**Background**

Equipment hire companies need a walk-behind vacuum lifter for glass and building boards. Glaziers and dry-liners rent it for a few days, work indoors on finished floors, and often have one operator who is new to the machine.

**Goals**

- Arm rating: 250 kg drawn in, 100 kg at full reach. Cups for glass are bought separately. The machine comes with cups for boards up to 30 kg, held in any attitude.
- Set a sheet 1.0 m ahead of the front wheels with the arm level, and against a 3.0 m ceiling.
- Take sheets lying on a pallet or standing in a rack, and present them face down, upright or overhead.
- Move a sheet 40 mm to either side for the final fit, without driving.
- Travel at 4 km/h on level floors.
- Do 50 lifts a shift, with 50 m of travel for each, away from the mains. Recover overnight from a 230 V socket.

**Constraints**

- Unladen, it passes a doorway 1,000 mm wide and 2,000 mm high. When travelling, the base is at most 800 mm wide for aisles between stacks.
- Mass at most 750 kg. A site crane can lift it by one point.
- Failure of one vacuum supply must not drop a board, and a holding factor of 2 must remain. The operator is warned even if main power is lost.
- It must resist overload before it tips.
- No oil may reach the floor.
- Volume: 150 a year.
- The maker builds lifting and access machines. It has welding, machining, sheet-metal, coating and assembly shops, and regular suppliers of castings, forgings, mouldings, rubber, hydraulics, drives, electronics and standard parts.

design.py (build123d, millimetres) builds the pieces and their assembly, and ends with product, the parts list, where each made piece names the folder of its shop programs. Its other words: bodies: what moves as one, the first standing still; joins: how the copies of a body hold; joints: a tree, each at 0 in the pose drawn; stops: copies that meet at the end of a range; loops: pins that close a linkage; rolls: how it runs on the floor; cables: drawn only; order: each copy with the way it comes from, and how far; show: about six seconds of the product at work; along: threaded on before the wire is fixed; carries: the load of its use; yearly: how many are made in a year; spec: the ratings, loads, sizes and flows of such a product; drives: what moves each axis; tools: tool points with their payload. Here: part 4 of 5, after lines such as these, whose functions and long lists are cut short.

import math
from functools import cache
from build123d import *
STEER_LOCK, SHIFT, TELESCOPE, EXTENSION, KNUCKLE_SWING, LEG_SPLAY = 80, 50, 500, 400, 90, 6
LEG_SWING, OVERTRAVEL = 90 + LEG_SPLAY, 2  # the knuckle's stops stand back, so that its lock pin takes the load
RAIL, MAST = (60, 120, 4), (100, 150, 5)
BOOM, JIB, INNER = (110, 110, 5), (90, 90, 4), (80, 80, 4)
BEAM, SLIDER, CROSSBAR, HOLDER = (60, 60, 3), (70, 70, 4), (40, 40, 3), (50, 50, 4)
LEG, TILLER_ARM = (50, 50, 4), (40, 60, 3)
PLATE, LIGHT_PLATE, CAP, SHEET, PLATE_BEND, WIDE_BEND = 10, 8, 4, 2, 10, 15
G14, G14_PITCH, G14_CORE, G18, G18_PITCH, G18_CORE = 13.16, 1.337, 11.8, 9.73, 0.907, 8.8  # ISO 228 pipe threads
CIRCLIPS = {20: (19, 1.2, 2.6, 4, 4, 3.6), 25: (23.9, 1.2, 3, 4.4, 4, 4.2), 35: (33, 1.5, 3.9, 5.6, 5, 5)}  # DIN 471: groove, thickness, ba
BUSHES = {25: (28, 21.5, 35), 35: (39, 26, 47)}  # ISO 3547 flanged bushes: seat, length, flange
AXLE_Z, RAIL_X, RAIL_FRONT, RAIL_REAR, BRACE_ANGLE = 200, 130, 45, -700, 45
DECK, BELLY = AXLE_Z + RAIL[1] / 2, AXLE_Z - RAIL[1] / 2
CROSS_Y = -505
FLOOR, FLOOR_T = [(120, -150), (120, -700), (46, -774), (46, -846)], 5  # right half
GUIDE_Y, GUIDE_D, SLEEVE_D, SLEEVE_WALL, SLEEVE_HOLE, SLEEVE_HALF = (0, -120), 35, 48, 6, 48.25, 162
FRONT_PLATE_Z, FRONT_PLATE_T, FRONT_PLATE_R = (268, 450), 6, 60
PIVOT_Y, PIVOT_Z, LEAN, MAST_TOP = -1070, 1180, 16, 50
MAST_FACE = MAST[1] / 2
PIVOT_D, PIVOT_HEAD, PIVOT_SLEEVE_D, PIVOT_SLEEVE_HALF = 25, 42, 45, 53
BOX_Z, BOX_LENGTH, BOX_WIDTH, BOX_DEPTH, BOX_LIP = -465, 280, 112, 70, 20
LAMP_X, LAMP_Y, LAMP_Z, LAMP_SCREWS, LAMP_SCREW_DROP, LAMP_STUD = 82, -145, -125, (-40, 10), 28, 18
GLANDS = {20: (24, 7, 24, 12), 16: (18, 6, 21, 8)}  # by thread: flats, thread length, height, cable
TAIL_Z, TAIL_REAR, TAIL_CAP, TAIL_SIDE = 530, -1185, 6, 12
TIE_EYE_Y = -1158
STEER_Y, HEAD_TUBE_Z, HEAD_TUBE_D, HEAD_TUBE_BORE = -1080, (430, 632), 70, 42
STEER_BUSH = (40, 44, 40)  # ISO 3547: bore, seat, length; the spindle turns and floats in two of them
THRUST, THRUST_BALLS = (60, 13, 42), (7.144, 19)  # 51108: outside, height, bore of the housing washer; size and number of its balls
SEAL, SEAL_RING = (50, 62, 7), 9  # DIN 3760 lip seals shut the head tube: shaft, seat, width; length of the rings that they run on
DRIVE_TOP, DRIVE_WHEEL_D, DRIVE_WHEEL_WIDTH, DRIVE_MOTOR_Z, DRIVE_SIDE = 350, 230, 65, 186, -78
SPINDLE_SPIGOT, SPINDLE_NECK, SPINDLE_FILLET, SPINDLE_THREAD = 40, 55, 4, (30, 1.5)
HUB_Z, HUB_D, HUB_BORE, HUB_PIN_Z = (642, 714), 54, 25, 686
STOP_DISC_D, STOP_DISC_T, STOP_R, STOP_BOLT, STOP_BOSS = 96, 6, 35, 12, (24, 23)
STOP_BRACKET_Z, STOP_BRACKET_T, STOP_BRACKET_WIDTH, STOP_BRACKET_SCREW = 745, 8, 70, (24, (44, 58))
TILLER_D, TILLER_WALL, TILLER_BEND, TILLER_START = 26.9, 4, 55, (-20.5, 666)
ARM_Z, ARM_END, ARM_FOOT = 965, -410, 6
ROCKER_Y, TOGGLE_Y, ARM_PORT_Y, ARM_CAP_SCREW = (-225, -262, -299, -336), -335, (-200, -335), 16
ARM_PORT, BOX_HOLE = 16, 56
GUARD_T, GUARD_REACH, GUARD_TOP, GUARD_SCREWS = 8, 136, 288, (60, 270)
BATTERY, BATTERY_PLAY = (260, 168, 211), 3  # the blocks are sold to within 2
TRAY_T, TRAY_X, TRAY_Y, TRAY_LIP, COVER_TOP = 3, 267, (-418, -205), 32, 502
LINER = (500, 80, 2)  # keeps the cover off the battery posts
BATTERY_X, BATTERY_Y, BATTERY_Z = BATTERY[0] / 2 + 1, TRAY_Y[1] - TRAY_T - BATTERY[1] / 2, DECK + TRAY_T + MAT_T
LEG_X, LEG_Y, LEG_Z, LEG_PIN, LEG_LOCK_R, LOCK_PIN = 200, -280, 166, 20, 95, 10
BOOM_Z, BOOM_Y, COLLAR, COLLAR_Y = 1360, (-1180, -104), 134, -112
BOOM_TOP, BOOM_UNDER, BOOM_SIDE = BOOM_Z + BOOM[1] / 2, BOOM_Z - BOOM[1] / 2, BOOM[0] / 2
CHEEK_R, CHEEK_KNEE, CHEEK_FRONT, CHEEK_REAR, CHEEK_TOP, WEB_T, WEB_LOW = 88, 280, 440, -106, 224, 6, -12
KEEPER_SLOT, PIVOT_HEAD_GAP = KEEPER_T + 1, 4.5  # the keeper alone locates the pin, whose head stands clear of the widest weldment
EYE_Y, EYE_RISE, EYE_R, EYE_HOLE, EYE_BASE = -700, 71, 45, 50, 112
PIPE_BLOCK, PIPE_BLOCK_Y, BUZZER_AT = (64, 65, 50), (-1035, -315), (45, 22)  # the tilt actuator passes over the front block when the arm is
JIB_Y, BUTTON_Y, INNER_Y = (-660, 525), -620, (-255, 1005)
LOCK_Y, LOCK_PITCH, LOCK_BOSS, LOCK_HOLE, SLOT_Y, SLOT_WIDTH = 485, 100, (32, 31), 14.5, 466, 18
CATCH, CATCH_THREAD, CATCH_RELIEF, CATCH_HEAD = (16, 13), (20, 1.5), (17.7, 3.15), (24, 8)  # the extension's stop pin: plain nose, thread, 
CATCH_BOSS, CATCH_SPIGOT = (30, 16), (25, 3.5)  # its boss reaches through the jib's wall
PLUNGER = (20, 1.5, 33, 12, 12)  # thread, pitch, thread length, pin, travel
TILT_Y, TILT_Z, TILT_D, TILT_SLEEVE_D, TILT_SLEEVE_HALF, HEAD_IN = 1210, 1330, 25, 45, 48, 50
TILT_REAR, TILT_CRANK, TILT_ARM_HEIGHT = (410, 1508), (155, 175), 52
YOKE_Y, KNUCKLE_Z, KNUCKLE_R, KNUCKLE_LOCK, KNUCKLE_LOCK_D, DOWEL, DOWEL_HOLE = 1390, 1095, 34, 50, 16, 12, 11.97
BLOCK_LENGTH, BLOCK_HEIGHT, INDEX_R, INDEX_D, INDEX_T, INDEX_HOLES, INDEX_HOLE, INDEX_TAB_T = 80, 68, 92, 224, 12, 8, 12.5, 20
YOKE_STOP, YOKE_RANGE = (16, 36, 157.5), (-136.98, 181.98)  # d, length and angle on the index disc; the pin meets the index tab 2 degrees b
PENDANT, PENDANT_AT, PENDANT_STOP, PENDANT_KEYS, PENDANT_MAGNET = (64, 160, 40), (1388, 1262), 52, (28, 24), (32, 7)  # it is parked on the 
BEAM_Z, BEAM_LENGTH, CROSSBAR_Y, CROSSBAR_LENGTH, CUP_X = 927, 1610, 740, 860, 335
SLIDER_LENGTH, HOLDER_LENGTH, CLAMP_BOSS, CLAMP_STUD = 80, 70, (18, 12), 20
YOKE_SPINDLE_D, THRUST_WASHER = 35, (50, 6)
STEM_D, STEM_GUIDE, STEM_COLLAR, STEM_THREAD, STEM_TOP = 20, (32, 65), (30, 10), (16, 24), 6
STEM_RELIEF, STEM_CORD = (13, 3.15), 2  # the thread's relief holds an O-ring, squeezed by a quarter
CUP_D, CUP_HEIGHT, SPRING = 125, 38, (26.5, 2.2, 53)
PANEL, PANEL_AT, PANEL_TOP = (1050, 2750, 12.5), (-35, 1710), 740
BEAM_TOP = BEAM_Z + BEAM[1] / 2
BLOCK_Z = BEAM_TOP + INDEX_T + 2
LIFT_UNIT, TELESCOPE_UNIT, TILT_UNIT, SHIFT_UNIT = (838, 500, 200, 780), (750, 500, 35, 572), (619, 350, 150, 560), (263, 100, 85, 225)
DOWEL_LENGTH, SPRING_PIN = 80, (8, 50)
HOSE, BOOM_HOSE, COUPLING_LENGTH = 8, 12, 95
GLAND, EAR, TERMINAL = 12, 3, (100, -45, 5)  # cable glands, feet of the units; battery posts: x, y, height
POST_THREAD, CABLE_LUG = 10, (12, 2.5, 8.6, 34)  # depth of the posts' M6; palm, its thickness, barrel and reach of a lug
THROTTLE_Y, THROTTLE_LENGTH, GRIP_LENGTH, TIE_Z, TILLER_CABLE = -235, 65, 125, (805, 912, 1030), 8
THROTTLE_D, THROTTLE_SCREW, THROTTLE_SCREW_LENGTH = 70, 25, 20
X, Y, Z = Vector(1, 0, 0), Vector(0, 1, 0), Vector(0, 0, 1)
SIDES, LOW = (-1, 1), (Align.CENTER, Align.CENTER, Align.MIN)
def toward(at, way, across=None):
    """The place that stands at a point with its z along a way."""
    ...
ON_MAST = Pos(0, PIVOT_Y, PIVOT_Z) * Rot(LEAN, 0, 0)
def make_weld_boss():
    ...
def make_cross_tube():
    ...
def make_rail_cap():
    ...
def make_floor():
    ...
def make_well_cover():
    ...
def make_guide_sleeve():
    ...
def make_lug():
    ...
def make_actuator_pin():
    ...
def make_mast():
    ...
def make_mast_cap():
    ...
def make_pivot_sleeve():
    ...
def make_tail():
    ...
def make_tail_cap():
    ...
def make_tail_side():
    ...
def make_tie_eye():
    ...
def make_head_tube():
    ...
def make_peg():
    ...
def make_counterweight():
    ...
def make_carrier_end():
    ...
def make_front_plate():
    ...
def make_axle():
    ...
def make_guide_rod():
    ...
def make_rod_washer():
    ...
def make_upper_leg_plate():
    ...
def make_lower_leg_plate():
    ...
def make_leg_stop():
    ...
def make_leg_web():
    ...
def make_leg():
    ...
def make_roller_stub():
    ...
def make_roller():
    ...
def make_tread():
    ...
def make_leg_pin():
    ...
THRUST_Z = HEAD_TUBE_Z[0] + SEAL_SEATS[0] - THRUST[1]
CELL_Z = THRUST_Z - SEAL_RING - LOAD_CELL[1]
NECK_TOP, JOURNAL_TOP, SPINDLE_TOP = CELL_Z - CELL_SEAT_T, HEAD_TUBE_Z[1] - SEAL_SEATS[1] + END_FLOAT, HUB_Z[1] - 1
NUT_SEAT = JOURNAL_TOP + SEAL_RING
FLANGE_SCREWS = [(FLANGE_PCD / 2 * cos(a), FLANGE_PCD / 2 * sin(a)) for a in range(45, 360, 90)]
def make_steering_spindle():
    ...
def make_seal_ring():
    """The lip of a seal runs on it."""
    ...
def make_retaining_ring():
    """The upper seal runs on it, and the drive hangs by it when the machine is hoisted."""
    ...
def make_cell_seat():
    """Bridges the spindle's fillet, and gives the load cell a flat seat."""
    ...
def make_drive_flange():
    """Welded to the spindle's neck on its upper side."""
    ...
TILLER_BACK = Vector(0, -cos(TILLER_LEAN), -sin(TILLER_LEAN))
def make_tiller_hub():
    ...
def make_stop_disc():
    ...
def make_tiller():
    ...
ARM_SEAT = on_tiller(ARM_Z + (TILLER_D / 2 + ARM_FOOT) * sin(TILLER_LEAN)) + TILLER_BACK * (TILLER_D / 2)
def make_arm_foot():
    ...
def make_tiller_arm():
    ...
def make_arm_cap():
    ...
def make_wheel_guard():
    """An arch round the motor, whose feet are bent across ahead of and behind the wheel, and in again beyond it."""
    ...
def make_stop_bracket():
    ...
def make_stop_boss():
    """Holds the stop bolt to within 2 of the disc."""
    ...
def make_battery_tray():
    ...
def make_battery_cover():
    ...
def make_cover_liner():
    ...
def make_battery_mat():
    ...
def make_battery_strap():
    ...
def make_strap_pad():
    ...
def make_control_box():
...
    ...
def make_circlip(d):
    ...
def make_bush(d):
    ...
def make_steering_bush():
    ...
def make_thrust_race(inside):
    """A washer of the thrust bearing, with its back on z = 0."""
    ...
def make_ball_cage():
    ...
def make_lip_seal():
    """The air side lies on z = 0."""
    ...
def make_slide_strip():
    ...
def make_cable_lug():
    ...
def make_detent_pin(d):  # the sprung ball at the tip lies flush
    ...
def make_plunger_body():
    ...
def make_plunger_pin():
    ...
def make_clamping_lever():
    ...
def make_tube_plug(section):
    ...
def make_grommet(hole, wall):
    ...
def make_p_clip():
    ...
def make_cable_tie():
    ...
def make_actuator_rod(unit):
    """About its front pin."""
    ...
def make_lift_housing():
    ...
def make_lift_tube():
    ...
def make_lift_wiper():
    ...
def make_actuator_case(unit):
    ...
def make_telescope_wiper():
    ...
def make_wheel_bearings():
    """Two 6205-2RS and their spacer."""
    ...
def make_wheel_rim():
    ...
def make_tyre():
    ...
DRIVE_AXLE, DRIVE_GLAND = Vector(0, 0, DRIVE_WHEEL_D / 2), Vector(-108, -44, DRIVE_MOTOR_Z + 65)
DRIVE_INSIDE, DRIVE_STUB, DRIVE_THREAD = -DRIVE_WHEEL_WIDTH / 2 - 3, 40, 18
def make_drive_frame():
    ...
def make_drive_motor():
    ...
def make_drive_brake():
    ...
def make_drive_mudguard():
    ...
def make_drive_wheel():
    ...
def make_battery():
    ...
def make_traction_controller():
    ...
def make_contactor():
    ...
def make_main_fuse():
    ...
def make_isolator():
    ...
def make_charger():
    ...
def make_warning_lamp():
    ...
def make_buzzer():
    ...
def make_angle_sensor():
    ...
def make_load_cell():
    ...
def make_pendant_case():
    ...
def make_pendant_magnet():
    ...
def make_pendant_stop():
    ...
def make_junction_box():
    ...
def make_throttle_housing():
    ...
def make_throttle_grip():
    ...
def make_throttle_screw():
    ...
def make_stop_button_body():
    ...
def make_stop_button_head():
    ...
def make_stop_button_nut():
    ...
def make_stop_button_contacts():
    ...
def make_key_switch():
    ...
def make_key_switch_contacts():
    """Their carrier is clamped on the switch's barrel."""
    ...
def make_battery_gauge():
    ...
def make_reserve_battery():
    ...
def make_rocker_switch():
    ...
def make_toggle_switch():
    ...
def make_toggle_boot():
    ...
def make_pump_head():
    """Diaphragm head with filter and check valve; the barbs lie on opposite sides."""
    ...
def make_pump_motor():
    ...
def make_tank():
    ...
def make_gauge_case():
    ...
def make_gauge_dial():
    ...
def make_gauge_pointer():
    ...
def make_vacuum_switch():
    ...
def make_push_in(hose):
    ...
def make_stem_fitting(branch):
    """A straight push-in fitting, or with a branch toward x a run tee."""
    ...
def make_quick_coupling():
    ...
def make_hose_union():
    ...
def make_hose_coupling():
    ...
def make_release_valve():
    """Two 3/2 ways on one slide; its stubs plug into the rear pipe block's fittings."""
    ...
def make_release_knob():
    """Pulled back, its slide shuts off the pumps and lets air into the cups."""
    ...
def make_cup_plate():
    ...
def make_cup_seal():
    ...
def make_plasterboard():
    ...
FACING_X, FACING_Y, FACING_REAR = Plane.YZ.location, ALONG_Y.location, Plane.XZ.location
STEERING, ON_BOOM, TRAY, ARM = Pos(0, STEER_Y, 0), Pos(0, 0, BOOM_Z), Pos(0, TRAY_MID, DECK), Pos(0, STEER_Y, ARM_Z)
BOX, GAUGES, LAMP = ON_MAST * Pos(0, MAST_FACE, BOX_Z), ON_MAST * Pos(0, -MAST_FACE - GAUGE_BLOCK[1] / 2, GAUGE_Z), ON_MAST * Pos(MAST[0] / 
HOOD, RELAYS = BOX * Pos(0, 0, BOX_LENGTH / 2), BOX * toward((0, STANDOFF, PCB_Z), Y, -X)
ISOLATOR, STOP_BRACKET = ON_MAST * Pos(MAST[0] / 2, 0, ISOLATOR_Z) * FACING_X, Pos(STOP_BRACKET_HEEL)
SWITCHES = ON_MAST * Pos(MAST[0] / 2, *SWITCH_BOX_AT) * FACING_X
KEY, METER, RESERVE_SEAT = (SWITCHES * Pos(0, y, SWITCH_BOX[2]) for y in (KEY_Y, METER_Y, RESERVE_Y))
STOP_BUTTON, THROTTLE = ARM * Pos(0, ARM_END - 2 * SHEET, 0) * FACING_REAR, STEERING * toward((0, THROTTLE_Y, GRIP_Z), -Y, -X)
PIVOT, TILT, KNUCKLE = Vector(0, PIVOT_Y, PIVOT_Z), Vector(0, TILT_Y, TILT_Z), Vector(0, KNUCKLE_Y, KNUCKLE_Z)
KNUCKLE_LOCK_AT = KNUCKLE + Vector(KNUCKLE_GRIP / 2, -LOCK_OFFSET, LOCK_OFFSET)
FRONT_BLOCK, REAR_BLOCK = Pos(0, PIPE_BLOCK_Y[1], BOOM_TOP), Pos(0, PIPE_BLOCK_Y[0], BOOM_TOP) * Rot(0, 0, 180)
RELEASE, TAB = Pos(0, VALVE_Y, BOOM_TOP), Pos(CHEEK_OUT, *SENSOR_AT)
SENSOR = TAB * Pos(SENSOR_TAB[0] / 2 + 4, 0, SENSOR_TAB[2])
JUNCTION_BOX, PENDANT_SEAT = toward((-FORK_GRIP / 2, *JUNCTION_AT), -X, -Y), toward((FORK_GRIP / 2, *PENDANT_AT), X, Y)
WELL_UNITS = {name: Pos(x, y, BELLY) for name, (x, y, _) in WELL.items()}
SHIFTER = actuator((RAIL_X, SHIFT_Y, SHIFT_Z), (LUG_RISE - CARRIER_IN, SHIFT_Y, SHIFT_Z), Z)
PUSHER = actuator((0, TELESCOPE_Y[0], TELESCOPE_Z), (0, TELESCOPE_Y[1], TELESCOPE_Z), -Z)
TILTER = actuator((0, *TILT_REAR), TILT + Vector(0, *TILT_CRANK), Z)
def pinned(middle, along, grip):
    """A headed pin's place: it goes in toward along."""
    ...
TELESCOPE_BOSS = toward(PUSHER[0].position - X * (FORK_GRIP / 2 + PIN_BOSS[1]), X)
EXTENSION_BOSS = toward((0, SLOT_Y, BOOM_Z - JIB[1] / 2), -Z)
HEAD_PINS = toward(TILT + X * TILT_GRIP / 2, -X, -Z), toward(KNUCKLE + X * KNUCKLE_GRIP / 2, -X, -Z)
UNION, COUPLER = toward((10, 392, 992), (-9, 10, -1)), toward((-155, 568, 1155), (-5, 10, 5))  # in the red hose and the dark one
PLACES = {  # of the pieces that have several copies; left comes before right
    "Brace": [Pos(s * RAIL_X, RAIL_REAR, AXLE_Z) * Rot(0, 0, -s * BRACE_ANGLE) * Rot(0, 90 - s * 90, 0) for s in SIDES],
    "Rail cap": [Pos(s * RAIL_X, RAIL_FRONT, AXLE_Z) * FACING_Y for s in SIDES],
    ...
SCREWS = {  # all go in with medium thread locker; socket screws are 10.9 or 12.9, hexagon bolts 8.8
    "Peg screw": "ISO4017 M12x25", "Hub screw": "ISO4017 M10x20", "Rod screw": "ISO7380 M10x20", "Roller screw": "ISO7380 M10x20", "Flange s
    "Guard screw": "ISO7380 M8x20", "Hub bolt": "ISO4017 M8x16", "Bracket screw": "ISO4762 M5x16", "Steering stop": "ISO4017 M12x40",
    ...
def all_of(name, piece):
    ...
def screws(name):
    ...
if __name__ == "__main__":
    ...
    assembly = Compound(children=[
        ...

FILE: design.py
        Pos(0, CROSS_Y, AXLE_Z) * make_cross_tube(),  # Cross tube-1
        *all_of("Rail cap", make_rail_cap()),  # Rail cap

        Pos(0, 0, BELLY - FLOOR_T) * make_floor(),  # Floor-1
        *all_of("Guide sleeve", make_guide_sleeve()),  # Guide sleeve
        *all_of("Lug", make_lug()),  # Lug
        ON_MAST * make_mast(),  # Mast-1
        ON_MAST * Pos(0, 0, MAST_TOP) * make_mast_cap(),  # Mast cap-1
        pinned(PIVOT, X, 2 * PIVOT_SLEEVE_HALF) * make_pivot_sleeve(),  # Pivot sleeve-1
        Pos(0, STEER_Y, TAIL_Z) * make_tail(),  # Tail-1
        Pos(0, TAIL_REAR, TAIL_Z) * FACING_REAR * make_tail_cap(),  # Tail cap-1
        *all_of("Tail side", make_tail_side()),  # Tail side
        Pos(-PLATE / 2, TIE_EYE_Y, TAIL_Z + MAST_FACE) * make_tie_eye(),  # Tie eye-1
        Pos(0, STEER_Y, HEAD_TUBE_Z[0]) * make_head_tube(),  # Head tube-1
        *all_of("Peg", make_peg()),  # Peg
        *all_of("Upper leg plate", make_upper_leg_plate()),  # Upper leg plate
        *all_of("Lower leg plate", make_lower_leg_plate()),  # Lower leg plate
        *all_of("Leg stop", make_leg_stop()),  # Leg stop
        *all_of("Leg web", make_leg_web()),  # Leg web
        *all_of("Weld boss", make_weld_boss()),  # Weld boss
        *all_of("Counterweight", make_counterweight()),  # Counterweight
        *all_of("Peg washer", make_large_washer(12)),  # Peg washer
        *screws("Peg screw"),  # Peg screw
        *all_of("Carrier end", make_carrier_end()),  # Carrier end
        Pos(0, FRONT_PLATE_T / 2, FRONT_PLATE_Z[0]) * FACING_REAR * make_front_plate(),  # Front plate-1
        toward((0, GUIDE_Y[0], AXLE_Z), X) * make_axle(),  # Axle-1
        toward((0, GUIDE_Y[1], AXLE_Z), X) * make_guide_rod(),  # Guide rod-1
        *all_of("Bush 35", make_bush(35)),  # Bush 35
        *all_of("Circlip 35", make_circlip(35)),  # Circlip 35
        *all_of("Rod washer", make_rod_washer()),  # Rod washer
        *screws("Rod screw"),  # Rod screw
        *all_of("Wheel bearings", make_wheel_bearings()),  # Wheel bearings
        *all_of("Wheel rim", make_wheel_rim()),  # Wheel rim
        *all_of("Tyre", make_tyre()),  # Tyre
        *all_of("Hub washer", make_large_washer(10)),  # Hub washer
        *screws("Hub screw"),  # Hub screw
        SHIFTER[0] * make_actuator_case(SHIFT_UNIT),  # Shift case-1
        SHIFTER[1] * make_actuator_rod(SHIFT_UNIT),  # Shift rod-1
        *all_of("Actuator pin", make_actuator_pin()),  # Actuator pin
        *all_of("Pin washer", make_large_washer(8)),  # Pin washer
        *screws("Pin screw"),  # Pin screw
        *all_of("Leg", make_leg()),  # Leg
        *all_of("Roller stub", make_roller_stub()),  # Roller stub
        *all_of("Roller", make_roller()),  # Roller
        *screws("Roller screw"),  # Roller screw
        *all_of("Tread", make_tread()),  # Tread
        *all_of("Leg pin", make_leg_pin()),  # Leg pin
        *all_of("Circlip 20", make_circlip(20)),  # Circlip 20
        *all_of("Leg lock pin", make_detent_pin(LOCK_PIN)),  # Leg lock pin
        *all_of("Steering bush", make_steering_bush()),  # Steering bush
        STEERING * toward((0, 0, THRUST_Z + THRUST[1]), -Z) * make_thrust_race(THRUST[2]),  # Housing washer-1
        STEERING * Pos(0, 0, THRUST_Z + THRUST[1] / 2) * make_ball_cage(),  # Ball cage-1
        STEERING * Pos(0, 0, THRUST_Z) * make_thrust_race(STEER_BUSH[0]),  # Shaft washer-1
        STEERING * make_steering_spindle(),  # Steering spindle-1
        STEERING * Pos(0, 0, DRIVE_TOP) * make_drive_flange(),  # Drive flange-1
        STEERING * Pos(0, 0, NECK_TOP) * make_cell_seat(),  # Cell seat-1
        STEERING * Pos(0, 0, CELL_Z) * make_load_cell(),  # Load cell-1
        STEERING * Pos(0, 0, THRUST_Z - SEAL_RING) * make_seal_ring(),  # Seal ring-1
        STEERING * Pos(0, 0, JOURNAL_TOP) * make_retaining_ring(),  # Retaining ring-1
        *all_of("Lip seal", make_lip_seal()),  # Lip seal
        STEERING * Pos(0, 0, NUT_SEAT) * make_bearing_nut(),  # Bearing nut-1
        STEERING * make_drive_frame(),  # Drive frame-1
        STEERING * make_drive_motor(),  # Drive motor-1
        STEERING * make_drive_brake(),  # Drive brake-1
        STEERING * make_drive_mudguard(),  # Drive mudguard-1
        STEERING * toward(DRIVE_AXLE, X) * make_drive_wheel(),  # Drive wheel-1
        *screws("Flange screw"),  # Flange screw
        STEERING * make_wheel_guard(),  # Wheel guard-1
        *screws("Guard screw"),  # Guard screw
        STEERING * make_tiller_hub(),  # Tiller hub-1
        STEERING * Pos(0, 0, HUB_Z[1]) * make_stop_disc(),  # Stop disc-1
        STEERING * make_tiller(),  # Tiller-1
        STEERING * toward(ARM_SEAT, TILLER_BACK, X) * make_arm_foot(),  # Arm foot-1
        ARM * make_tiller_arm(),  # Tiller arm-1
        STEERING * toward((SPRING_PIN[1] / 2, 0, HUB_PIN_Z), X) * make_spring_pin(),  # Spring pin-1
        STEERING * Pos(0, 0, HUB_Z[1] + STOP_DISC_T) * make_screw(SCREWS["Hub bolt"]),  # Hub bolt-1
        STOP_BRACKET * make_stop_bracket(),  # Stop bracket-1
        STEERING * toward((0, -STOP_R, STOP_BRACKET_Z), -Z) * make_stop_boss(),  # Stop boss-1
        *screws("Bracket screw"),  # Bracket screw
        STEERING * Pos(0, -STOP_R, STOP_BRACKET_Z + STOP_BRACKET_T) * make_screw(SCREWS["Steering stop"]),  # Steering stop-1
        ARM * Pos(0, ARM_END, 0) * make_arm_cap(),  # Arm cap-1
        *screws("Cap screw"),  # Cap screw
        STOP_BUTTON * make_stop_button_body(),  # Stop button body-1
        STOP_BUTTON * make_stop_button_head(),  # Stop button head-1
        STOP_BUTTON * make_stop_button_nut(),  # Stop button nut-1
        STOP_BUTTON * make_stop_button_contacts(),  # Stop button contacts-1
        *all_of("Rocker switch", make_rocker_switch()),  # Rocker switch
        ARM * Pos(0, TOGGLE_Y, TILLER_ARM[1] / 2 - TILLER_ARM[2]) * make_toggle_switch(),  # Toggle switch-1
        ARM * Pos(0, TOGGLE_Y, TILLER_ARM[1] / 2) * make_toggle_boot(),  # Toggle boot-1
        THROTTLE * make_throttle_housing(),  # Throttle housing-1
        THROTTLE * Pos(0, 0, THROTTLE_LENGTH) * make_throttle_grip(),  # Throttle grip-1
        THROTTLE * toward((-TILLER_D / 2 - THROTTLE_SCREW_LENGTH, 0, THROTTLE_SCREW), -X) * make_throttle_screw(),  # Throttle screw-1
        *all_of("Cable tie", make_cable_tie()),  # Cable tie
        *all_of("Tank", make_tank()),  # Tank
        WELL_UNITS["controller"] * make_traction_controller(),  # Traction controller-1
        WELL_UNITS["contactor"] * make_contactor(),  # Contactor-1
        WELL_UNITS["fuse"] * make_main_fuse(),  # Main fuse-1
        *screws("Floor screw"),  # Floor screw
        Pos(0, 0, DECK) * make_well_cover(),  # Well cover-1
        *screws("Well screw"),  # Well screw
        TRAY * make_battery_tray(),  # Battery tray-1
        *all_of("Tray nut", make_clinch_nut(5)),  # Tray nut
        Pos(0, BATTERY_Y, DECK + TRAY_T) * make_battery_mat(),  # Battery mat-1
        *all_of("Battery", make_battery()),  # Battery
        *all_of("Cable lug", make_cable_lug()),  # Cable lug
        *all_of("Post washer", make_large_washer(6)),  # Post washer
        *screws("Post screw"),  # Post screw
        *all_of("Battery strap", make_battery_strap()),  # Battery strap
        *all_of("Strap pad", make_strap_pad()),  # Strap pad
        *screws("Tray screw"),  # Tray screw
        *all_of("Tray grommet", make_grommet(20, TRAY_T)),  # Tray grommet
        *all_of("Arm grommet", make_grommet(ARM_PORT, TILLER_ARM[2])),  # Arm grommet
        *all_of("Mast grommet 25", make_grommet(25, MAST[2])),  # Mast grommet 25
        *all_of("Mast grommet 32", make_grommet(32, MAST[2])),  # Mast grommet 32
        *all_of("Mast grommet 48", make_grommet(48, MAST[2])),  # Mast grommet 48
        *all_of("Chassis grommet 25", make_grommet(25, RAIL[2])),  # Chassis grommet 25
        *all_of("Chassis grommet 48", make_grommet(48, RAIL[2])),  # Chassis grommet 48
        *all_of("Gland 20", make_gland(20)),  # Gland 20
        *all_of("Gland 16", make_gland(16)),  # Gland 16
        TRAY * make_battery_cover(),  # Battery cover-1
        Pos(0, BATTERY_Y + TERMINAL[1], COVER_TOP - SHEET - LINER[2]) * make_cover_liner(),  # Cover liner-1
        *screws("Cover screw"),  # Cover screw
        BOX * make_control_box(),  # Control box-1
        *all_of("Box nut", make_clinch_nut(4)),  # Box nut
        *all_of("Standoff", make_standoff()),  # Standoff
        RELAYS * make_relay_board(),  # Relay board-1
        *screws("Board screw"),  # Board screw
        BOX * make_control_lid(),  # Control lid-1
        BOX * Pos(0, BOX_DEPTH, 0) * make_charger(),  # Charger-1
        *screws("Lid screw"),  # Lid screw
        HOOD * make_hood(),  # Hood-1
        *screws("Hood screw"),  # Hood screw
        *screws("Mast screw"),  # Mast screw
        ISOLATOR * make_isolator(),  # Isolator-1
        *screws("Isolator screw"),  # Isolator screw
        SWITCHES * make_switch_box(),  # Switch box-1
        *screws("Switch box screw"),  # Switch box screw
        KEY * make_key_switch(),  # Key switch-1
        KEY * make_stop_button_nut(),  # Key switch nut-1
        KEY * make_key_switch_contacts(),  # Key switch contacts-1
        METER * make_battery_gauge(),  # Battery gauge-1
        METER * make_stop_button_nut(),  # Battery gauge nut-1
        RESERVE_SEAT * make_reserve_battery(),  # Reserve battery-1
        *all_of("Reserve nut", make_clinch_nut(4)),  # Reserve nut
        *screws("Reserve screw"),  # Reserve screw
        LAMP * make_lamp_bracket(),  # Lamp bracket-1
        *screws("Lamp screw"),  # Lamp screw
        ON_MAST * Pos(LAMP_X, LAMP_Y, LAMP_Z) * make_warning_lamp(),  # Warning lamp-1
        ON_MAST * toward((LAMP_X, LAMP_Y, LAMP_Z - CAP), -Z) * make_lamp_nut(),  # Lamp nut-1
        *all_of("Pump head", make_pump_head()),  # Pump head
        *all_of("Pump motor", make_pump_motor()),  # Pump motor
        GAUGES * make_gauge_block(),  # Gauge block-1
        *screws("Gauge block screw"),  # Gauge block screw
        *all_of("Gauge case", make_gauge_case()),  # Gauge case
        *all_of("Gauge dial", make_gauge_dial()),  # Gauge dial
        *all_of("Gauge pointer", make_gauge_pointer()),  # Gauge pointer
        *all_of("Vacuum switch", make_vacuum_switch()),  # Vacuum switch
        *all_of("Fitting 12", make_push_in(BOOM_HOSE)),  # Fitting 12
        *all_of("Fitting 8", make_push_in(HOSE)),  # Fitting 8
        ON_BOOM * make_boom(),  # Boom-1
        Pos(0, COLLAR_Y, BOOM_Z) * FACING_Y * make_boom_collar(),  # Boom collar-1
        Pos(0, BOOM_Y[0], BOOM_Z) * FACING_REAR * make_boom_cap(),  # Boom cap-1
        Pos(-CHEEK_OUT, PIVOT_Y, PIVOT_Z) * make_left_cheek(),  # Left cheek-1
        Pos(BOOM_SIDE, PIVOT_Y, PIVOT_Z) * make_right_cheek(),  # Right cheek-1
        Pos(0, PIVOT_Y + CHEEK_REAR + WEB_T, PIVOT_Z) * FACING_REAR * make_cheek_web(),  # Cheek web-1
        Pos(-PLATE / 2, EYE_Y, BOOM_TOP) * make_lifting_eye(),  # Lifting eye-1
        *all_of("Lift boss", make_lift_boss()),  # Lift boss
        TELESCOPE_BOSS * make_pin_boss(),  # Pin boss-1
        *all_of("Lift hood", make_lift_hood()),  # Lift hood
        FRONT_BLOCK * make_front_pipe_block(),  # Front pipe block-1
        REAR_BLOCK * make_rear_pipe_block(),  # Rear pipe block-1
        *all_of("Vacuum pipe", make_vacuum_pipe()),  # Vacuum pipe
        TAB * make_sensor_tab(),  # Sensor tab-1
        Pos(-CHEEK_OUT - PIVOT_HEAD_GAP, PIVOT_Y, PIVOT_Z) * FACING_X * make_boom_pin(),  # Boom pin-1
        Pos(CHEEK_OUT, PIVOT_Y, PIVOT_Z) * make_keeper(),  # Keeper-1
        *screws("Keeper screw"),  # Keeper screw
        *all_of("Lift housing", make_lift_housing()),  # Lift housing
        *all_of("Lift tube", make_lift_tube()),  # Lift tube
        *all_of("Lift wiper", make_lift_wiper()),  # Lift wiper
        *all_of("Lift rod", make_actuator_rod(LIFT_UNIT)),  # Lift rod
        *all_of("Shoulder screw", make_shoulder_screw()),  # Shoulder screw
        *all_of("Quick coupling", make_quick_coupling()),  # Quick coupling
        RELEASE * make_release_valve(),  # Release valve-1
        RELEASE * make_release_knob(),  # Release knob-1
        *screws("Valve screw"),  # Valve screw
        REAR_BLOCK * toward((PIPE_BLOCK[0] / 2, *BUZZER_AT), X) * make_buzzer(),  # Buzzer-1
        SENSOR * make_angle_sensor(),  # Angle sensor-1
        *screws("Sensor screw"),  # Sensor screw
        *all_of("Mouth pad", make_mouth_pad()),  # Mouth pad
        *all_of("Mouth shim", make_mouth_shim()),  # Mouth shim
        *all_of("Pad washer", make_large_washer(5)),  # Pad washer
        *screws("Pad screw"),  # Pad screw
        *all_of("P-clip", make_p_clip()),  # P-clip
        *screws("Clip screw"),  # Clip screw
        PUSHER[0] * make_actuator_case(TELESCOPE_UNIT),  # Telescope case-1
        PUSHER[0] * make_telescope_wiper(),  # Telescope wiper-1
        PUSHER[1] * make_actuator_rod(TELESCOPE_UNIT),  # Telescope rod-1
        ON_BOOM * make_jib(),  # Jib-1
        *all_of("Jib lug", make_jib_lug()),  # Jib lug
        toward((JIB[0] / 2, LOCK_Y, BOOM_Z), X) * make_lock_boss(),  # Lock boss-1
        *all_of("Tail pad", make_tail_pad()),  # Tail pad
        *all_of("Tail shim", make_tail_shim()),  # Tail shim
        *all_of("Slide strip", make_slide_strip()),  # Slide strip
        *all_of("Plunger body", make_plunger_body()),  # Plunger body
        *all_of("Plunger pin", make_plunger_pin()),  # Plunger pin
        EXTENSION_BOSS * make_extension_boss(),  # Extension boss-1
        EXTENSION_BOSS * Pos(0, 0, CATCH_BOSS[1]) * make_extension_stop(),  # Extension stop-1
        ON_BOOM * make_extension(),  # Extension-1
        Pos(0, INNER_Y[1] + PLATE, BOOM_Z) * FACING_REAR * make_back_plate(),  # Back plate-1
        *all_of("Head cheek", make_head_cheek()),  # Head cheek
        *all_of("Tilt arm", make_tilt_arm()),  # Tilt arm
        Pos(0, TILT_ARM_REAR + PLATE, TILT_REAR[1]) * FACING_REAR * make_tilt_bridge(),  # Tilt bridge-1
        TILTER[0] * make_actuator_case(TILT_UNIT),  # Tilt case-1
        TILTER[1] * make_actuator_rod(TILT_UNIT),  # Tilt rod-1
        pinned(TILT, X, 2 * TILT_SLEEVE_HALF) * make_tilt_sleeve(),  # Tilt sleeve-1
        *all_of("Tilt lever", make_tilt_lever()),  # Tilt lever
        *all_of("Bush 25", make_bush(TILT_D)),  # Bush 25
        HEAD_PINS[0] * make_tilt_pin(),  # Tilt pin-1
        HEAD_PINS[1] * make_knuckle_pin(),  # Knuckle pin-1
        *all_of("Circlip 25", make_circlip(TILT_D)),  # Circlip 25
        *screws("Flag screw"),  # Flag screw
        JUNCTION_BOX * make_junction_box(),  # Junction box-1
        *screws("Junction screw"),  # Junction screw
        PENDANT_SEAT * make_pendant_case(),  # Pendant case-1
        PENDANT_SEAT * make_pendant_magnet(),  # Pendant magnet-1
        PENDANT_SEAT * Pos(0, PENDANT_STOP, PENDANT[2] + 9) * make_pendant_stop(),  # Pendant stop-1
        *all_of("Knuckle plate", make_knuckle_plate()),  # Knuckle plate
        Pos(0, YOKE_Y, BLOCK_Z) * make_spindle_block(),  # Spindle block-1
        Pos(INDEX_R, YOKE_Y, INDEX_SEAT - INDEX_TAB_T) * make_index_tab(),  # Index tab-1
        *all_of("Dowel", make_dowel()),  # Dowel
        toward(KNUCKLE_LOCK_AT, X) * make_detent_pin(KNUCKLE_LOCK_D),  # Knuckle lock pin-1
        Pos(0, YOKE_Y, BEAM_Z) * make_yoke_beam(),  # Yoke beam-1
        Pos(0, YOKE_Y, BEAM_Z) * make_yoke_spindle(),  # Yoke spindle-1
        Pos(0, YOKE_Y, BEAM_TOP) * make_index_disc(),  # Index disc-1
        Pos(0, YOKE_Y, BEAM_TOP) * Rot(0, 0, YOKE_STOP[2]) * Pos(INDEX_R, 0, 0) * make_yoke_stop(),  # Yoke stop-1
        Pos(0, YOKE_Y, SPINDLE_SHOULDER) * make_thrust_washer(),  # Thrust washer-1
        Pos(0, YOKE_Y, SPINDLE_SHOULDER + THRUST_WASHER[1]) * make_yoke_nut(),  # Yoke nut-1
        *all_of("Beam slider", make_beam_slider()),  # Beam slider
        *all_of("Crossbar", make_crossbar()),  # Crossbar
        *all_of("Cup holder", make_cup_holder()),  # Cup holder
        *all_of("Clamp boss", make_clamp_boss()),  # Clamp boss
        *all_of("Clamping lever", make_clamping_lever()),  # Clamping lever
        *screws("Stop screw"),  # Stop screw
        *all_of("Beam plug", make_tube_plug(BEAM)),  # Beam plug
        *all_of("Crossbar plug", make_tube_plug(CROSSBAR)),  # Crossbar plug
        *all_of("Stem guide", make_stem_guide()),  # Stem guide
        *all_of("Cup stem", make_cup_stem()),  # Cup stem
        *all_of("Stem seal", make_stem_seal()),  # Stem seal
        *all_of("Stem spring", make_stem_spring()),  # Stem spring
        *all_of("Stem fitting", make_stem_fitting(branch=False)),  # Stem fitting
        *all_of("Stem tee", make_stem_fitting(branch=True)),  # Stem tee
        UNION * make_hose_union(),  # Hose union-1
        COUPLER * make_hose_coupling(),  # Hose coupling-1
        *all_of("Cup plate", make_cup_plate()),  # Cup plate
        *all_of("Cup seal", make_cup_seal()),  # Cup seal
        Pos(*PANEL_AT, PANEL_TOP) * make_plasterboard(),  # Plasterboard-1
    ])


# ---------------------------------------------------------------- the product

YELLOW, RED, DRIVE_BLACK, ZINC, BLACK = "#f2b705 paint", "#d81e1e paint", "#232323 paint", "zinc steel", "black plastic"
YELLOW_ZINC = "brass"
S355, S235, DC01, CHROMOLY = "structural steel S355", "mild steel S235", "steel DC01", "alloy steel 42CrMo4"


def copies(*names):
    """"Lug" stands for all its copies, "Lug-2" for one, "Lug-1..4" for several."""
    found = []
    for name in names:
        piece, _, numbers = name.rpartition("-")
        if numbers[0].isdigit() and piece:
            first, _, last = numbers.partition("..")
            found += [f"{piece}-{n}" for n in range(int(first), int(last or first) + 1)]
        else:
            found += [f"{name}-{n + 1}" for n in range(len(PLACES.get(name, [None])))]
    return found


def xyz(v):
    return [round(c, 4) + 0.0 for c in v]


def made(material, finish, *names):
    return {name: {"folder": name.lower().replace(" ", "_"), "material": material, "finish": finish} for name in names}


def bought(name, material, finish, grams, *threads, **words):
    return {"bought": name, "material": material, "finish": finish, "grams": grams, **({"threads": list(threads)} if threads else {}), **words}


def stud(d, pitch, length, start=0):
    return {"male": True, "d": d, "pitch": pitch, "from": [0, 0, -start], "to": [0, 0, -length]}


def socket(d, pitch, at, way, depth):
    return {"male": False, "d": d, "pitch": pitch, "from": xyz(at), "to": xyz(Vector(at) + way * depth)}


def joined(how, *pairs):
    """Each pair of names, copy by copy; a single copy is joined to all of the others."""
    joins = []
    for first, second in pairs:
        a, b = copies(first), copies(second)
        joins += [[a[n * len(a) // max(len(a), len(b))], b[n * len(b) // max(len(a), len(b))], how] for n in range(max(len(a), len(b)))]
    return joins


def hinge(name, on, moves, at, axis, limits=None, **words):
    return {"name": name, "type": "hinge", "on": on, "moves": moves, "at": xyz(at), "axis": xyz(axis), **({"range": list(limits)} if limits else {}), **words}


def slide(name, on, moves, at, axis, limits, **words):
    return {**hinge(name, on, moves, at, axis, limits, **words), "type": "slide"}


def axis_of(place):
    return Plane(place).z_dir


def strut(name, on, places, unit, swing):
    """The hinge of an actuator's case and the slide of its rod."""
    case, rod = places
    out = (rod.position - case.position).length - unit[0]
    return [hinge(f"{name} case", on, f"{name} case", case.position, Plane(case).x_dir, swing),
            slide(f"{name} rod", f"{name} case", f"{name} rod", case.position, axis_of(case), (round(-out, 2), round(unit[1] - out, 2)))]


def put(way, travel, *names):
    return [{"put": [copy], "from": xyz(way), "travel": travel} for copy in copies(*names)]


def own_way(travel, *names, sense=1):
    """Each copy comes in along its own axis."""
    return [step for copy in copies(*names) for piece, _, n in [copy.rpartition("-")] for step in put(axis_of(PLACES[piece][int(n) - 1]) * sense, travel, copy)]


def unit(way, travel, *names):
    return [{"put": copies(*names), "from": xyz(way), "travel": travel}]


def by_path(name, *moves):
    return [{"put": copies(name), "path": [xyz(move) for move in moves]}]


def group(name, first, steps, way, travel):
    return [{"group": name, "steps": [{"put": copies(first)}, *steps]}, {"put": [f"@{name}"], "from": xyz(way), "travel": travel}]


LIFT_NAME = "linear actuator 24 V 12 A, 12 kN, 12 mm/s, stroke 500, ball screw with load brake, end switches and Hall counter"
TELESCOPE_NAME = "linear actuator 24 V 12 A, 8 kN, 15 mm/s, stroke 500, ball screw with load brake and end switches"
TILT_NAME = "linear actuator 24 V 12 A, 15 kN, 9.5 mm/s, stroke 350, ball screw with load brake and end switches"
SHIFT_NAME = "linear actuator 24 V 6 A, 4 kN, 8 mm/s, stroke 100, self-locking, with end switches"
DRIVE_NAME = "drive wheel unit 230 x 65 with motor 24 V 600 W, gearbox 25:1 and spring-applied brake"
WHEEL_NAME = "foam-filled wheel 4.00-8 on ball bearings 6205, 450 kg"
THRUST_NAME = "thrust ball bearing 51108, 40 x 60 x 13"
BUTTON_NAME = "emergency stop button 22 mm, 40 mm head, twist release, 2 NC"
KEY_NAME = "panel key switch 22 mm, 2 positions, maintained, 2 NO, 24 V 3 A"
METER_NAME = "LED charge indicator 22 mm, 24 V 0.3 W"
GAUGE_NAME = "vacuum gauge 50, -1 to 0 bar, G1/4 at the back, stainless case"
PUMP_NAME = "diaphragm vacuum pump 24 V 60 W, 30 l/min, -85 kPa, with filter and check valve"
PLUNGER_NAME = "index plunger M20x1.5, pin 12, travel 12, with rest position"
THROTTLE_NAME = "twist throttle 5 kOhm with reversing switch, for 26.9 tube"
VALVE_NAME = "twin 3/2 hand slide valve for vacuum, 6 mm bore, with locking knob and position switch, 1 NO + 1 NC"
PENDANT_NAME = "pendant 24 V with 8 hold-to-run keys and stop button, 2 NC, pocket for a magnet, coiled lead, IP65"
CUP_NAME = "flat vacuum cup 125 for boards, M16, 730 N at -60 kPa"

GROMMETS = {"Tray grommet": ("Battery tray", 20, TRAY_T), "Arm grommet": ("Tiller arm", ARM_PORT, TILLER_ARM[2]),
            **{f"Mast grommet {d}": ("Mast", d, MAST[2]) for d in (25, 32, 48)}, **{f"Chassis grommet {d}": ("Cross tube", d, RAIL[2]) for d in (25, 48)}}

PIECES = {
    **made(S355, YELLOW, "Left rail", "Right rail", "Brace", "Cross tube", "Rail cap", "Floor", "Guide sleeve", "Lug", "Mast", "Mast cap", "Pivot sleeve",
           "Tail", "Tail cap", "Tail side", "Tie eye", "Head tube", "Peg", "Upper leg plate", "Lower leg plate", "Leg stop", "Leg web", "Weld boss", "Carrier end", "Front plate",
           "Leg", "Roller stub", "Tiller hub", "Tiller", "Stop bracket", "Stop boss", "Boom", "Boom collar", "Boom cap", "Left cheek", "Right cheek", "Cheek web", "Lifting eye", "Lift boss", "Pin boss",
           "Front pipe block", "Rear pipe block", "Sensor tab", "Jib", "Jib lug", "Lock boss", "Extension boss", "Extension", "Back plate", "Head cheek", "Tilt arm", "Tilt bridge", "Stop disc"),
    **made(S235, YELLOW, "Arm foot", "Tiller arm", "Lamp bracket", "Lift hood", "Vacuum pipe"),
    **made(DC01, YELLOW, "Arm cap", "Well cover", "Battery tray", "Battery cover", "Hood", "Switch box"),
    **made(DC01, "#b8a283 paint", "Control box", "Control lid"),
    **made(DC01, ZINC, "Battery strap"),
    **made(S235, RED, "Counterweight"),
    **made(S355, DRIVE_BLACK, "Drive flange"),
    **made(CHROMOLY, DRIVE_BLACK, "Steering spindle"),
    **made(S355, ZINC, "Wheel guard", "Keeper", "Tilt sleeve", "Tilt lever", "Knuckle plate", "Spindle block", "Index tab",
           "Yoke beam", "Yoke spindle", "Index disc", "Yoke stop", "Thrust washer"),
    **made(S235, ZINC, "Rod washer", "Beam slider", "Crossbar", "Cup holder", "Clamp boss", "Stem guide"),
    **made(CHROMOLY, "chrome", "Axle", "Guide rod"),
    **made(CHROMOLY, ZINC, "Actuator pin", "Leg pin", "Boom pin", "Tilt pin", "Knuckle pin", "Extension stop"),
    **made("stainless steel 303", "stainless steel", "Cup stem", "Seal ring", "Retaining ring", "Cell seat"),
    **made("stainless steel 304", "stainless steel", "Stem spring", "Mouth shim", "Tail shim"),
    **made("aluminium 6061-T6", YELLOW, "Gauge block"),
    **made("acetal (POM)", "white plastic", "Roller", "Mouth pad", "Tail pad"),
    **made("rubber", "black rubber", "Tread", "Battery mat", "Cover liner"),
    **made("FR4", "green", "Relay board"),
    **made("foam", "black rubber", "Strap pad"),
    **{name: {"bought": size, "finish": {"Peg screw": YELLOW_ZINC, "Roller screw": "blackened steel"}.get(name, ZINC)} for name, size in SCREWS.items()},
    "Lamp nut": {"bought": "ISO7040 M10"},
    "Yoke nut": {"bought": "ISO7040 M20"},
    "Standoff": {"bought": "STANDOFF M3x8"},
    "Tray nut": {"bought": "CLINCH M5"},
    "Box nut": {"bought": "CLINCH M4"},
    "Reserve nut": {"bought": "CLINCH M4"},
    "Stem seal": {"bought": "ORING 13x2"},
    "Dowel": {"bought": "ISO2338 12x80"},
    "Peg washer": bought("heavy washer DIN 6340 M12, 35 x 5, hardened", "steel C45, hardened", YELLOW_ZINC, 32.5),
    "Post washer": {"bought": "ISO7089 M6"},
    "Pad washer": bought("heavy washer DIN7349 M5, 15 x 2, zinc steel", "mild steel", ZINC, 2.4),
    "Pin washer": bought("large or penny washer ISO7093 M8, 24 x 2, zinc steel", "mild steel", ZINC, 6.2),
    "Hub washer": bought("large or penny washer ISO7093 M10, 30 x 2.5, zinc steel", "mild steel", ZINC, 12.2),
    "Shoulder screw": bought("shoulder screw 16 x 60, M12, ISO 7379, 12.9", "alloy steel 12.9", "blackened steel", 140, stud(12, 1.75, 18, 4)),
    "Spring pin": bought("slotted spring pin ISO 8752 8 x 50, heavy duty, 42.76 kN", "spring steel", "blackened steel", 11.2),
    "Bearing nut": bought("bearing lock nut KM6, M30x1.5, self-locking", "steel C45", "steel", 45, socket(*SPINDLE_THREAD, (0, 0, 0), Z, 7)),

    "Steering bush": bought("wrapped composite bush 40 x 44 x 40", "steel-backed bronze and PTFE", "steel", 80),
    "Housing washer": bought(THRUST_NAME, "bearing steel 100Cr6", "ground steel", 44.4),
    "Ball cage": bought(THRUST_NAME, "bearing steel 100Cr6 balls in a pressed steel cage", "bright steel", 30),
    "Shaft washer": bought(THRUST_NAME, "bearing steel 100Cr6", "ground steel", 45.6),
    "Lip seal": bought("rotary shaft seal 50 x 62 x 7, type A, nbr", "rubber NBR", "black rubber", 16),
    "Slide strip": bought("composite slide strip 60 x 40 x 0.75", "steel-backed bronze and PTFE", "#6a6a66 plastic", 13),
    **{f"Circlip {d}": bought(f"shaft circlip DIN 471 {d} x {t:g}, groove {groove:g} x {t + 0.1:g}", "spring steel", "blackened steel", round(d * d / 320, 1))
       for d, (groove, t, *_) in CIRCLIPS.items()},
    **{f"Bush {d}": bought(f"flanged composite bush {d} x {seat} x {length:g}, flange {flange}", "steel-backed bronze and PTFE", "steel", grams)
       for (d, (seat, length, flange)), grams in zip(BUSHES.items(), (24, 53))},
    "Leg lock pin": bought("ring pin 10 x 30 with sprung ball, stainless", "stainless steel 304", "stainless steel", 33),
    "Knuckle lock pin": bought("ring pin 16 x 80 with sprung ball, hardened stainless", "stainless steel 420, hardened", "stainless steel", 174),
    "Plunger body": bought(PLUNGER_NAME, "zinc steel", ZINC, 66, stud(*PLUNGER[:3], 1)),
    "Plunger pin": bought(PLUNGER_NAME, "steel pin, blackened, with a pa6 knob", "black", 66),
    "Clamping lever": bought("adjustable (ratcheting) clamping lever with stud M8 x 20 and dog point, 63 long", "mild steel", "black paint", 81, stud(8, 1.25, CLAMP_STUD)),
    "Beam plug": bought("tube end plug for tube 60 x 60 x 3", "polyethylene", BLACK, 19.4),
    "Crossbar plug": bought("tube end plug for tube 40 x 40 x 3", "polyethylene", BLACK, 9),
    **{name: bought(f"snap-in rubber grommet for a {d} mm hole in a {t} mm wall", "rubber", "black rubber", round(d * (t + 7) / 130, 1), flexible=True) for name, (_, d, t) in GROMMETS.items()},
    "P-clip": bought("P-clip 20 mm, long leg, rubber-lined steel, M4", "zinc steel", "black rubber", 10),
    **{f"Gland {d}": bought(f"brass cable gland M{d} x 1.5, cable {cables} mm, IP68, for a tapped wall", "brass", "nickel", grams, stud(d, 1.5, length))
       for (d, (_, length, _, _)), cables, grams in zip(GLANDS.items(), ("7 to 13", "5 to 9"), (47, 26))},
    "Cable tie": bought("cable tie 4.8 x 200, nylon, 220 N", "PA6", BLACK, 1.3, flexible=True),
    "Wheel bearings": bought(WHEEL_NAME, "bearing steel 100Cr6", "steel", 380),
    "Wheel rim": bought(WHEEL_NAME, "mild steel", RED, 2400),
    "Tyre": bought(WHEEL_NAME, "rubber", "black rubber", 5200),
    "Drive frame": bought(DRIVE_NAME, "cast iron", DRIVE_BLACK, 11000, *[socket(10, 1.5, (x, y, DRIVE_TOP), -Z, DRIVE_THREAD) for x, y in FLANGE_SCREWS],
                          *[socket(8, 1.25, (DRIVE_SIDE, s * GUARD_SCREWS[0], GUARD_SCREWS[1]), X, DRIVE_THREAD) for s in SIDES]),
    "Drive motor": bought(DRIVE_NAME, "steel", ZINC, 5200),
    "Drive brake": bought(DRIVE_NAME, "steel", "#2b2b2b paint", 1500),
    "Drive mudguard": bought(DRIVE_NAME, "aluminium", "aluminium", 900),
    "Drive wheel": bought(DRIVE_NAME, "cast iron with a polyurethane tyre", "#262626 plastic", 6000),
    "Lift housing": bought(LIFT_NAME, "aluminium", "#262626 paint", 5200),
    "Lift tube": bought(LIFT_NAME, "aluminium", "aluminium", 2300),
    "Lift wiper": bought(LIFT_NAME, "PA6", BLACK, 40),
    "Lift rod": bought(LIFT_NAME, "stainless steel 304", "stainless steel", 2200),
    "Telescope case": bought(TELESCOPE_NAME, "aluminium", "#222222 paint", 5200),
    "Telescope wiper": bought(TELESCOPE_NAME, "PA6", "#6fae9f plastic", 40),
    "Telescope rod": bought(TELESCOPE_NAME, "steel", "blackened steel", 2000),
    "Tilt case": bought(TILT_NAME, "aluminium", "#2e2e30 paint", 5400),
    "Tilt rod": bought(TILT_NAME, "stainless steel 304", "stainless steel", 1400),
    "Shift case": bought(SHIFT_NAME, "aluminium", "#262626 paint", 3000),
    "Shift rod": bought(SHIFT_NAME, "stainless steel 304", "stainless steel", 600),
    "Battery": bought("sealed lead battery 12 V 75 Ah, 260 x 168 x 211", "ABS", "dark grey plastic", 23000,
                      *[socket(6, 1, (s * TERMINAL[0], TERMINAL[1], BATTERY[2] + TERMINAL[2]), -Z, POST_THREAD) for s in SIDES]),
    "Cable lug": bought("tubular cable lug 16 mm2 for M6, tinned", "copper", "nickel", 11),
    "Traction controller": bought("traction motor controller 24 V 70 A with brake output", "aluminium", "black paint", 700),
    "Contactor": bought("main contactor 24 V 100 A", "PA6", BLACK, 350),
    "Main fuse": bought("triple holder with fuses 100 A, 15 A and 2 A, 32 V", "PA6", BLACK, 120),
    "Isolator": bought("battery isolator switch 32 V 150 A", "PA6", "red plastic", 170),
    "Charger": bought("battery charger 230 V to 24 V 10 A with fused IEC inlet and drive-inhibit contact, double insulated", "aluminium", "#2b3f86 paint", 1700),
    "Warning lamp": bought("LED warning lamp 24 V 2 W, wide range from 6 V, M10 stud", "PC", "#c9ced6 plastic", 70, stud(10, 1.5, LAMP_STUD)),
    "Buzzer": bought("buzzer 24 V 0.5 W, wide range from 6 V, 95 dB, M6 stud", "ABS", BLACK, 35, stud(6, 1, 10)),
    "Angle sensor": bought("inclination switch 24 V for the boom angle", "PA6", "#d9d9d0 plastic", 60),
    "Load cell": bought("ring load cell 10 kN, 40 x 70 x 20, with amplifier 24 V, 4 to 20 mA, IP67", "stainless steel 420", "stainless steel", 340),
    "Pendant case": bought(PENDANT_NAME, "PA6", "#2b2b2b plastic", 430),
    "Pendant magnet": {"bought": "MAGNET 32x7"},
    "Pendant stop": bought(PENDANT_NAME, "PA6", "red plastic", 14),
    "Junction box": bought("junction box 115 x 90 x 80, IP65, with socket for the pendant", "PC", "#dcdcdc plastic", 260),
    "Throttle housing": bought(THROTTLE_NAME, "PA6", BLACK, 180, socket(6, 1, (-THROTTLE_D / 2, 0, THROTTLE_SCREW), X, (THROTTLE_D - TILLER_D) / 2)),
    "Throttle screw": {"bought": "ISO4026 M6x20"},
    "Throttle grip": bought(THROTTLE_NAME, "PVC", "#333333 plastic", 90),
    "Stop button body": bought(BUTTON_NAME, "pa6", BLACK, 14, stud(22, 1.5, 13, 0.5)),
    "Stop button head": bought(BUTTON_NAME, "pa6", "red plastic", 14),
    "Stop button nut": bought(BUTTON_NAME, "pa6", "grey plastic", 4, socket(22, 1.5, (0, 0, -SHEET), -Z, 6)),
    "Stop button contacts": bought(BUTTON_NAME, "pa6", "grey plastic", 28),
    "Key switch": bought(KEY_NAME, "pa6", BLACK, 36, stud(22, 1.5, 9, 1.6)),
    "Key switch nut": bought(KEY_NAME, "pa6", "grey plastic", 4, socket(22, 1.5, (0, 0, -SHEET), -Z, 6)),
    "Key switch contacts": bought(KEY_NAME, "pa6", "grey plastic", 28),
    "Battery gauge": bought(METER_NAME, "PC", BLACK, 18, stud(22, 1.5, 13, 0.5)),
    "Battery gauge nut": bought(METER_NAME, "pa6", "grey plastic", 4, socket(22, 1.5, (0, 0, -SHEET), -Z, 6)),
    "Reserve battery": bought("alkaline battery 9 V 0.55 Ah, 6LR61, in a panel holder with flip lid", "ABS", BLACK, 70),
    "Rocker switch": bought("round rocker switch, hole 20, (on)-off-(on), 6 A 250 V", "pa6", BLACK, 6.2),
    "Toggle switch": bought("toggle switch M6, on-on, SPDT, 3 A 250 V", "brass", "nickel", 4.4, stud(6, 0.75, -9, -0.5)),
    "Toggle boot": bought("sealing boot with nut M6x0.75 for a toggle switch", "silicone", "black rubber", 2, socket(6, 0.75, (0, 0, 0), Z, 8)),
    "Pump head": bought(PUMP_NAME, "aluminium", "#262626 paint", 600),
    "Pump motor": bought(PUMP_NAME, "steel", "#3f8be0 paint", 1500),
    "Tank": bought("vacuum tank 0.7 l with hose tail 8", "aluminium", "aluminium", 520),
    "Gauge case": bought(GAUGE_NAME, "mild steel S235", "stainless steel", 91, stud(G14, G14_PITCH, 11)),
    "Gauge dial": bought(GAUGE_NAME, "aluminium", "white paint", 2.4),
    "Gauge pointer": bought(GAUGE_NAME, "aluminium", "black paint", 0.2),
    "Vacuum switch": bought("vacuum switch G1/4 with two contacts, -75 and -60 kPa, 24 V 4 A", "brass", "#23263a plastic", 110, stud(G14, G14_PITCH, 9)),
    "Fitting 8": bought("push-in pneumatic fitting G1/4, 8 mm tube, straight, 10 bar", "brass", "nickel", 23, stud(G14, G14_PITCH, 7)),
    "Fitting 12": bought("swivel hose fitting G1/4 with crimped ferrule for 12 mm hose, 10 bar", "brass", "nickel", 70, stud(G14, G14_PITCH, 7)),
    "Stem fitting": bought("push-in connector G1/8 for 8 mm hose, 24 high, 10 bar", "brass", "nickel", 14, stud(G18, G18_PITCH, 6)),
    "Stem tee": bought("push-in run tee G1/8, 8 mm tube, swivelling, 10 bar", "brass", "nickel", 19, stud(G18, G18_PITCH, 6)),
    "Quick coupling": bought("quick coupling G1/4 with plug for 8 mm hose", "brass", "nickel", 130, stud(G14, G14_PITCH, 9)),
    "Hose union": bought("push-in straight union for 8 mm hose, 10 bar", "brass", "nickel", 24),
    "Hose coupling": bought("in-line quick coupling with plug for 8 mm hose, 10 bar", "brass", "brass", 95),
    "Release valve": bought(VALVE_NAME, "aluminium", "aluminium", 420),
    "Release knob": bought(VALVE_NAME, "acetal (POM)", BLACK, 22),
    "Cup plate": bought(CUP_NAME, "aluminium", "aluminium", 330, socket(STEM_THREAD[0], 2, (0, 0, CUP_HEIGHT - STEM_RELIEF[1]), -Z, STEM_THREAD[1] + 2 - STEM_RELIEF[1])),
    "Cup seal": bought(CUP_NAME, "rubber NBR", "#a9a6a6 plastic", 45),
    "Plasterboard": bought("plasterboard 12.5 x 1050 x 2750", "gypsum", "#cdc1b4 paint", 25000, prop=True),
}
PIECES["Extension stop"]["threads"] = [stud(*CATCH_THREAD, CATCH_GRIP, CATCH_RELIEF[1])]
PIECES["Extension boss"]["threads"] = [socket(*CATCH_THREAD, (0, 0, CATCH_BOSS[1]), -Z, CATCH_GRIP)]

BODIES = {
    "chassis": copies("Left rail"),
    "carrier": copies("Carrier end", "Front plate", "Lug-7..8", "Axle", "Guide rod", "Rod washer", "Rod screw", "Circlip 35", "Wheel bearings", "Hub washer-1..2", "Hub screw", "Actuator pin-4", "Pin washer-4", "Pin screw-4"),
    **{f"{side} wheel": copies(f"Wheel rim-{n}", f"Tyre-{n}") for n, side in enumerate(("left", "right"), 1)},
    **{f"{side} leg": copies(f"Leg-{n}", f"Roller stub-{n}", f"Tread-{n}", f"Hub washer-{n + 2}", f"Roller screw-{n}") for n, side in enumerate(("left", "right"), 1)},
    **{f"{side} roller": copies(f"Roller-{n}") for n, side in enumerate(("left", "right"), 1)},
    **{f"{side} leg lock": copies(f"Leg lock pin-{n}") for n, side in enumerate(("left", "right"), 1)},
    "steering": copies("Steering spindle", "Drive flange", "Cell seat", "Load cell", "Seal ring", "Shaft washer", "Retaining ring", "Bearing nut",
                       "Drive frame", "Drive motor", "Drive brake", "Drive mudguard", "Flange screw", "Wheel guard",
                       "Guard screw", "Tiller hub", "Stop disc", "Tiller", "Arm foot", "Tiller arm", "Spring pin", "Hub bolt", "Arm cap", "Cap screw", "Stop button body", "Stop button head",
                       "Stop button nut", "Stop button contacts", "Rocker switch", "Toggle switch", "Toggle boot", "Throttle housing", "Throttle grip", "Throttle screw", "Arm grommet", "Cable tie"),
    "ball cage": copies("Ball cage"),
    "drive wheel": copies("Drive wheel"),
    "boom": copies("Boom", "Boom collar", "Boom cap", "Left cheek", "Right cheek", "Cheek web", "Lifting eye", "Lift boss", "Lift hood", "Front pipe block", "Rear pipe block", "Vacuum pipe",
                   "Sensor tab", "Lug-9..10", "Boom pin", "Keeper", "Keeper screw", "Shoulder screw", "Quick coupling", "Fitting 8-3..4", "Release valve", "Valve screw", "Buzzer",
                   "Angle sensor", "Sensor screw", "Mouth pad", "Mouth shim", "Pad washer", "Pad screw", "P-clip-1..3", "Clip screw-1..3", "Pin boss"),
    **{f"{side} lift case": copies(f"Lift housing-{n}", f"Lift tube-{n}", f"Lift wiper-{n}") for n, side in enumerate(("left", "right"), 1)},
    **{f"{side} lift rod": copies(f"Lift rod-{n}") for n, side in enumerate(("left", "right"), 1)},
    "jib": copies("Jib", "Jib lug", "Lock boss", "Extension boss", "Tail pad", "Tail shim", "Slide strip-1", "Plunger body-1", "Extension stop", "P-clip-4", "Clip screw-4", "Actuator pin-5", "Pin washer-5", "Pin screw-5"),
    "release": copies("Release knob"),
    "extension lock": copies("Plunger pin-1"),
    "extension": copies("Extension", "Slide strip-2", "Back plate", "Head cheek", "Tilt arm", "Tilt bridge", "Lug-11..12", "Actuator pin-6", "Pin washer-6", "Pin screw-6", "Tilt pin", "Flag screw-1", "Circlip 25-1"),
    "telescope case": copies("Telescope case", "Telescope wiper"),
    **{name.lower(): copies(name) for name in ("Shift case", "Shift rod", "Telescope rod", "Tilt case", "Tilt rod")},
    "lever": copies("Tilt lever", "Tilt sleeve", "Bush 25-1..2", "Actuator pin-7", "Pin washer-7", "Pin screw-7", "Junction box", "Junction screw", "Pendant case", "Pendant magnet", "Pendant stop"),
    "knuckle": copies("Knuckle plate", "Spindle block", "Index tab", "Dowel", "Bush 35-5..6", "Plunger body-2", "Knuckle pin", "Flag screw-2", "Circlip 25-2"),
    "knuckle lock": copies("Knuckle lock pin"),
    "yoke lock": copies("Plunger pin-2"),
    "yoke": copies("Yoke beam", "Yoke spindle", "Index disc", "Yoke stop", "Thrust washer", "Yoke nut", "Beam slider", "Crossbar", "Cup holder", "Clamp boss", "Clamping lever", "Stop screw", "Beam plug", "Crossbar plug",
                   "Stem guide", "Cup stem", "Stem seal", "Stem spring", "Circlip 20-3..6", "Stem fitting", "Stem tee", "Hose union", "Cup plate", "Cup seal", "Plasterboard"),
    "hose coupling": copies("Hose coupling"),
}

JOINS = [
    *joined("weld", ("Left rail", "Cross tube"), ("Right rail", "Cross tube"), ("Left rail", "Brace-1"), ("Right rail", "Brace-2"), ("Mast", "Brace"), ("Left rail", "Rail cap-1"),
            ("Right rail", "Rail cap-2"), ("Left rail", "Guide sleeve"), ("Right rail", "Guide sleeve"), ("Floor", "Left rail"), ("Floor", "Right rail"), ("Floor", "Mast"), ("Floor", "Cross tube"),
            ("Left rail", "Lug-1"), ("Cross tube", "Lug-2..3"), ("Right rail", "Lug-4..6"), ("Mast", "Mast cap"), ("Mast", "Pivot sleeve"), ("Mast", "Tail"), ("Tail", "Tail cap"), ("Tail", "Tail side"),
            ("Mast", "Tail side"), ("Tail", "Tie eye"), ("Tail", "Head tube"), ("Tail side", "Peg-1..2"), ("Tail side", "Peg-3..4"), ("Left rail", "Upper leg plate-1"), ("Left rail", "Lower leg plate-1"),
            ("Right rail", "Upper leg plate-2"), ("Right rail", "Lower leg plate-2"), *[(plate, f"Leg stop-{n}") for plate in ("Upper leg plate", "Lower leg plate") for n in ("1..2", "3..4")],
            ("Left rail", "Leg web-1"), ("Right rail", "Leg web-2"), ("Upper leg plate", "Leg web"), ("Lower leg plate", "Leg web"),
            ("Left rail", "Weld boss-1..2"), ("Right rail", "Weld boss-3..4"), ("Jib", "Extension boss"), ("Stop bracket", "Stop boss"),
            ("Front plate", "Carrier end"), ("Carrier end-1", "Lug-7..8"), ("Leg", "Roller stub"), ("Steering spindle", "Drive flange"),
            ("Tiller hub", "Stop disc"), ("Tiller hub", "Tiller"), ("Tiller", "Arm foot"), ("Arm foot", "Tiller arm"),
            *[("Boom", name) for name in ("Boom collar", "Boom cap", "Left cheek", "Right cheek", "Cheek web", "Lifting eye", "Front pipe block", "Rear pipe block", "Lug-9..10")],
            *[(name, f"{piece}-{n}") for n, name in enumerate(("Left cheek", "Right cheek"), 1) for piece in ("Lift boss", "Lift hood")],
            ("Lug-9", "Pin boss"), ("Cheek web", "Left cheek"), ("Cheek web", "Right cheek"), ("Right cheek", "Sensor tab"), ("Front pipe block", "Vacuum pipe"), ("Rear pipe block", "Vacuum pipe"),
            ("Jib", "Jib lug"), ("Jib", "Lock boss"), ("Extension", "Back plate"), ("Back plate", "Head cheek"), ("Extension", "Tilt arm"), ("Back plate", "Tilt arm"), ("Tilt bridge", "Tilt arm"),
            ("Tilt bridge", "Lug-11..12"), ("Tilt sleeve", "Tilt lever"), ("Spindle block", "Knuckle plate"), ("Knuckle plate-2", "Index tab"),
            ("Yoke beam", "Yoke spindle"), ("Yoke beam", "Index disc"), ("Index disc", "Yoke stop"), ("Beam slider", "Crossbar"), ("Beam slider", "Clamp boss-1..2"), ("Cup holder", "Clamp boss-3..6"), ("Cup holder", "Stem guide")),
    *joined("press", ("Guide sleeve", "Bush 35-1..4"), ("Spindle block", "Bush 35-5..6"), ("Pivot sleeve", "Bush 25-3..4"), ("Tilt sleeve", "Bush 25-1..2"), ("Head tube", "Steering bush"), ("Head tube", "Lip seal"),
            ("Tiller hub", "Spring pin"), ("Knuckle plate-1", "Dowel"), ("Knuckle plate-2", "Dowel"), ("Control box", "Standoff"), ("Control box", "Box nut"), ("Switch box", "Reserve nut"),
            ("Battery tray", "Tray nut"), ("Gauge case", "Gauge pointer"), ("Yoke beam", "Beam plug"), ("Crossbar", "Crossbar plug")),
    *joined("glue", ("Leg", "Tread"), ("Battery cover", "Cover liner"), ("Battery strap", "Strap pad"), ("Jib", "Slide strip-1"), ("Extension", "Slide strip-2"), ("Pendant case", "Pendant magnet")),
    *joined("magnet", ("Tilt lever-2", "Pendant magnet")),
    *joined("snap", ("Tiller arm", "Rocker switch"), ("Axle", "Circlip 35"), *[(wall, name) for name, (wall, _, _) in GROMMETS.items()],
            ("Leg pin", "Circlip 20-1..2"), ("Cup stem", "Circlip 20-3..6"), ("Tilt pin", "Circlip 25-1"), ("Knuckle pin", "Circlip 25-2")),
    *joined("tie", ("Tiller", "Cable tie")),
]

KNUCKLE_RANGE = (-OVERTRAVEL, KNUCKLE_SWING + OVERTRAVEL)
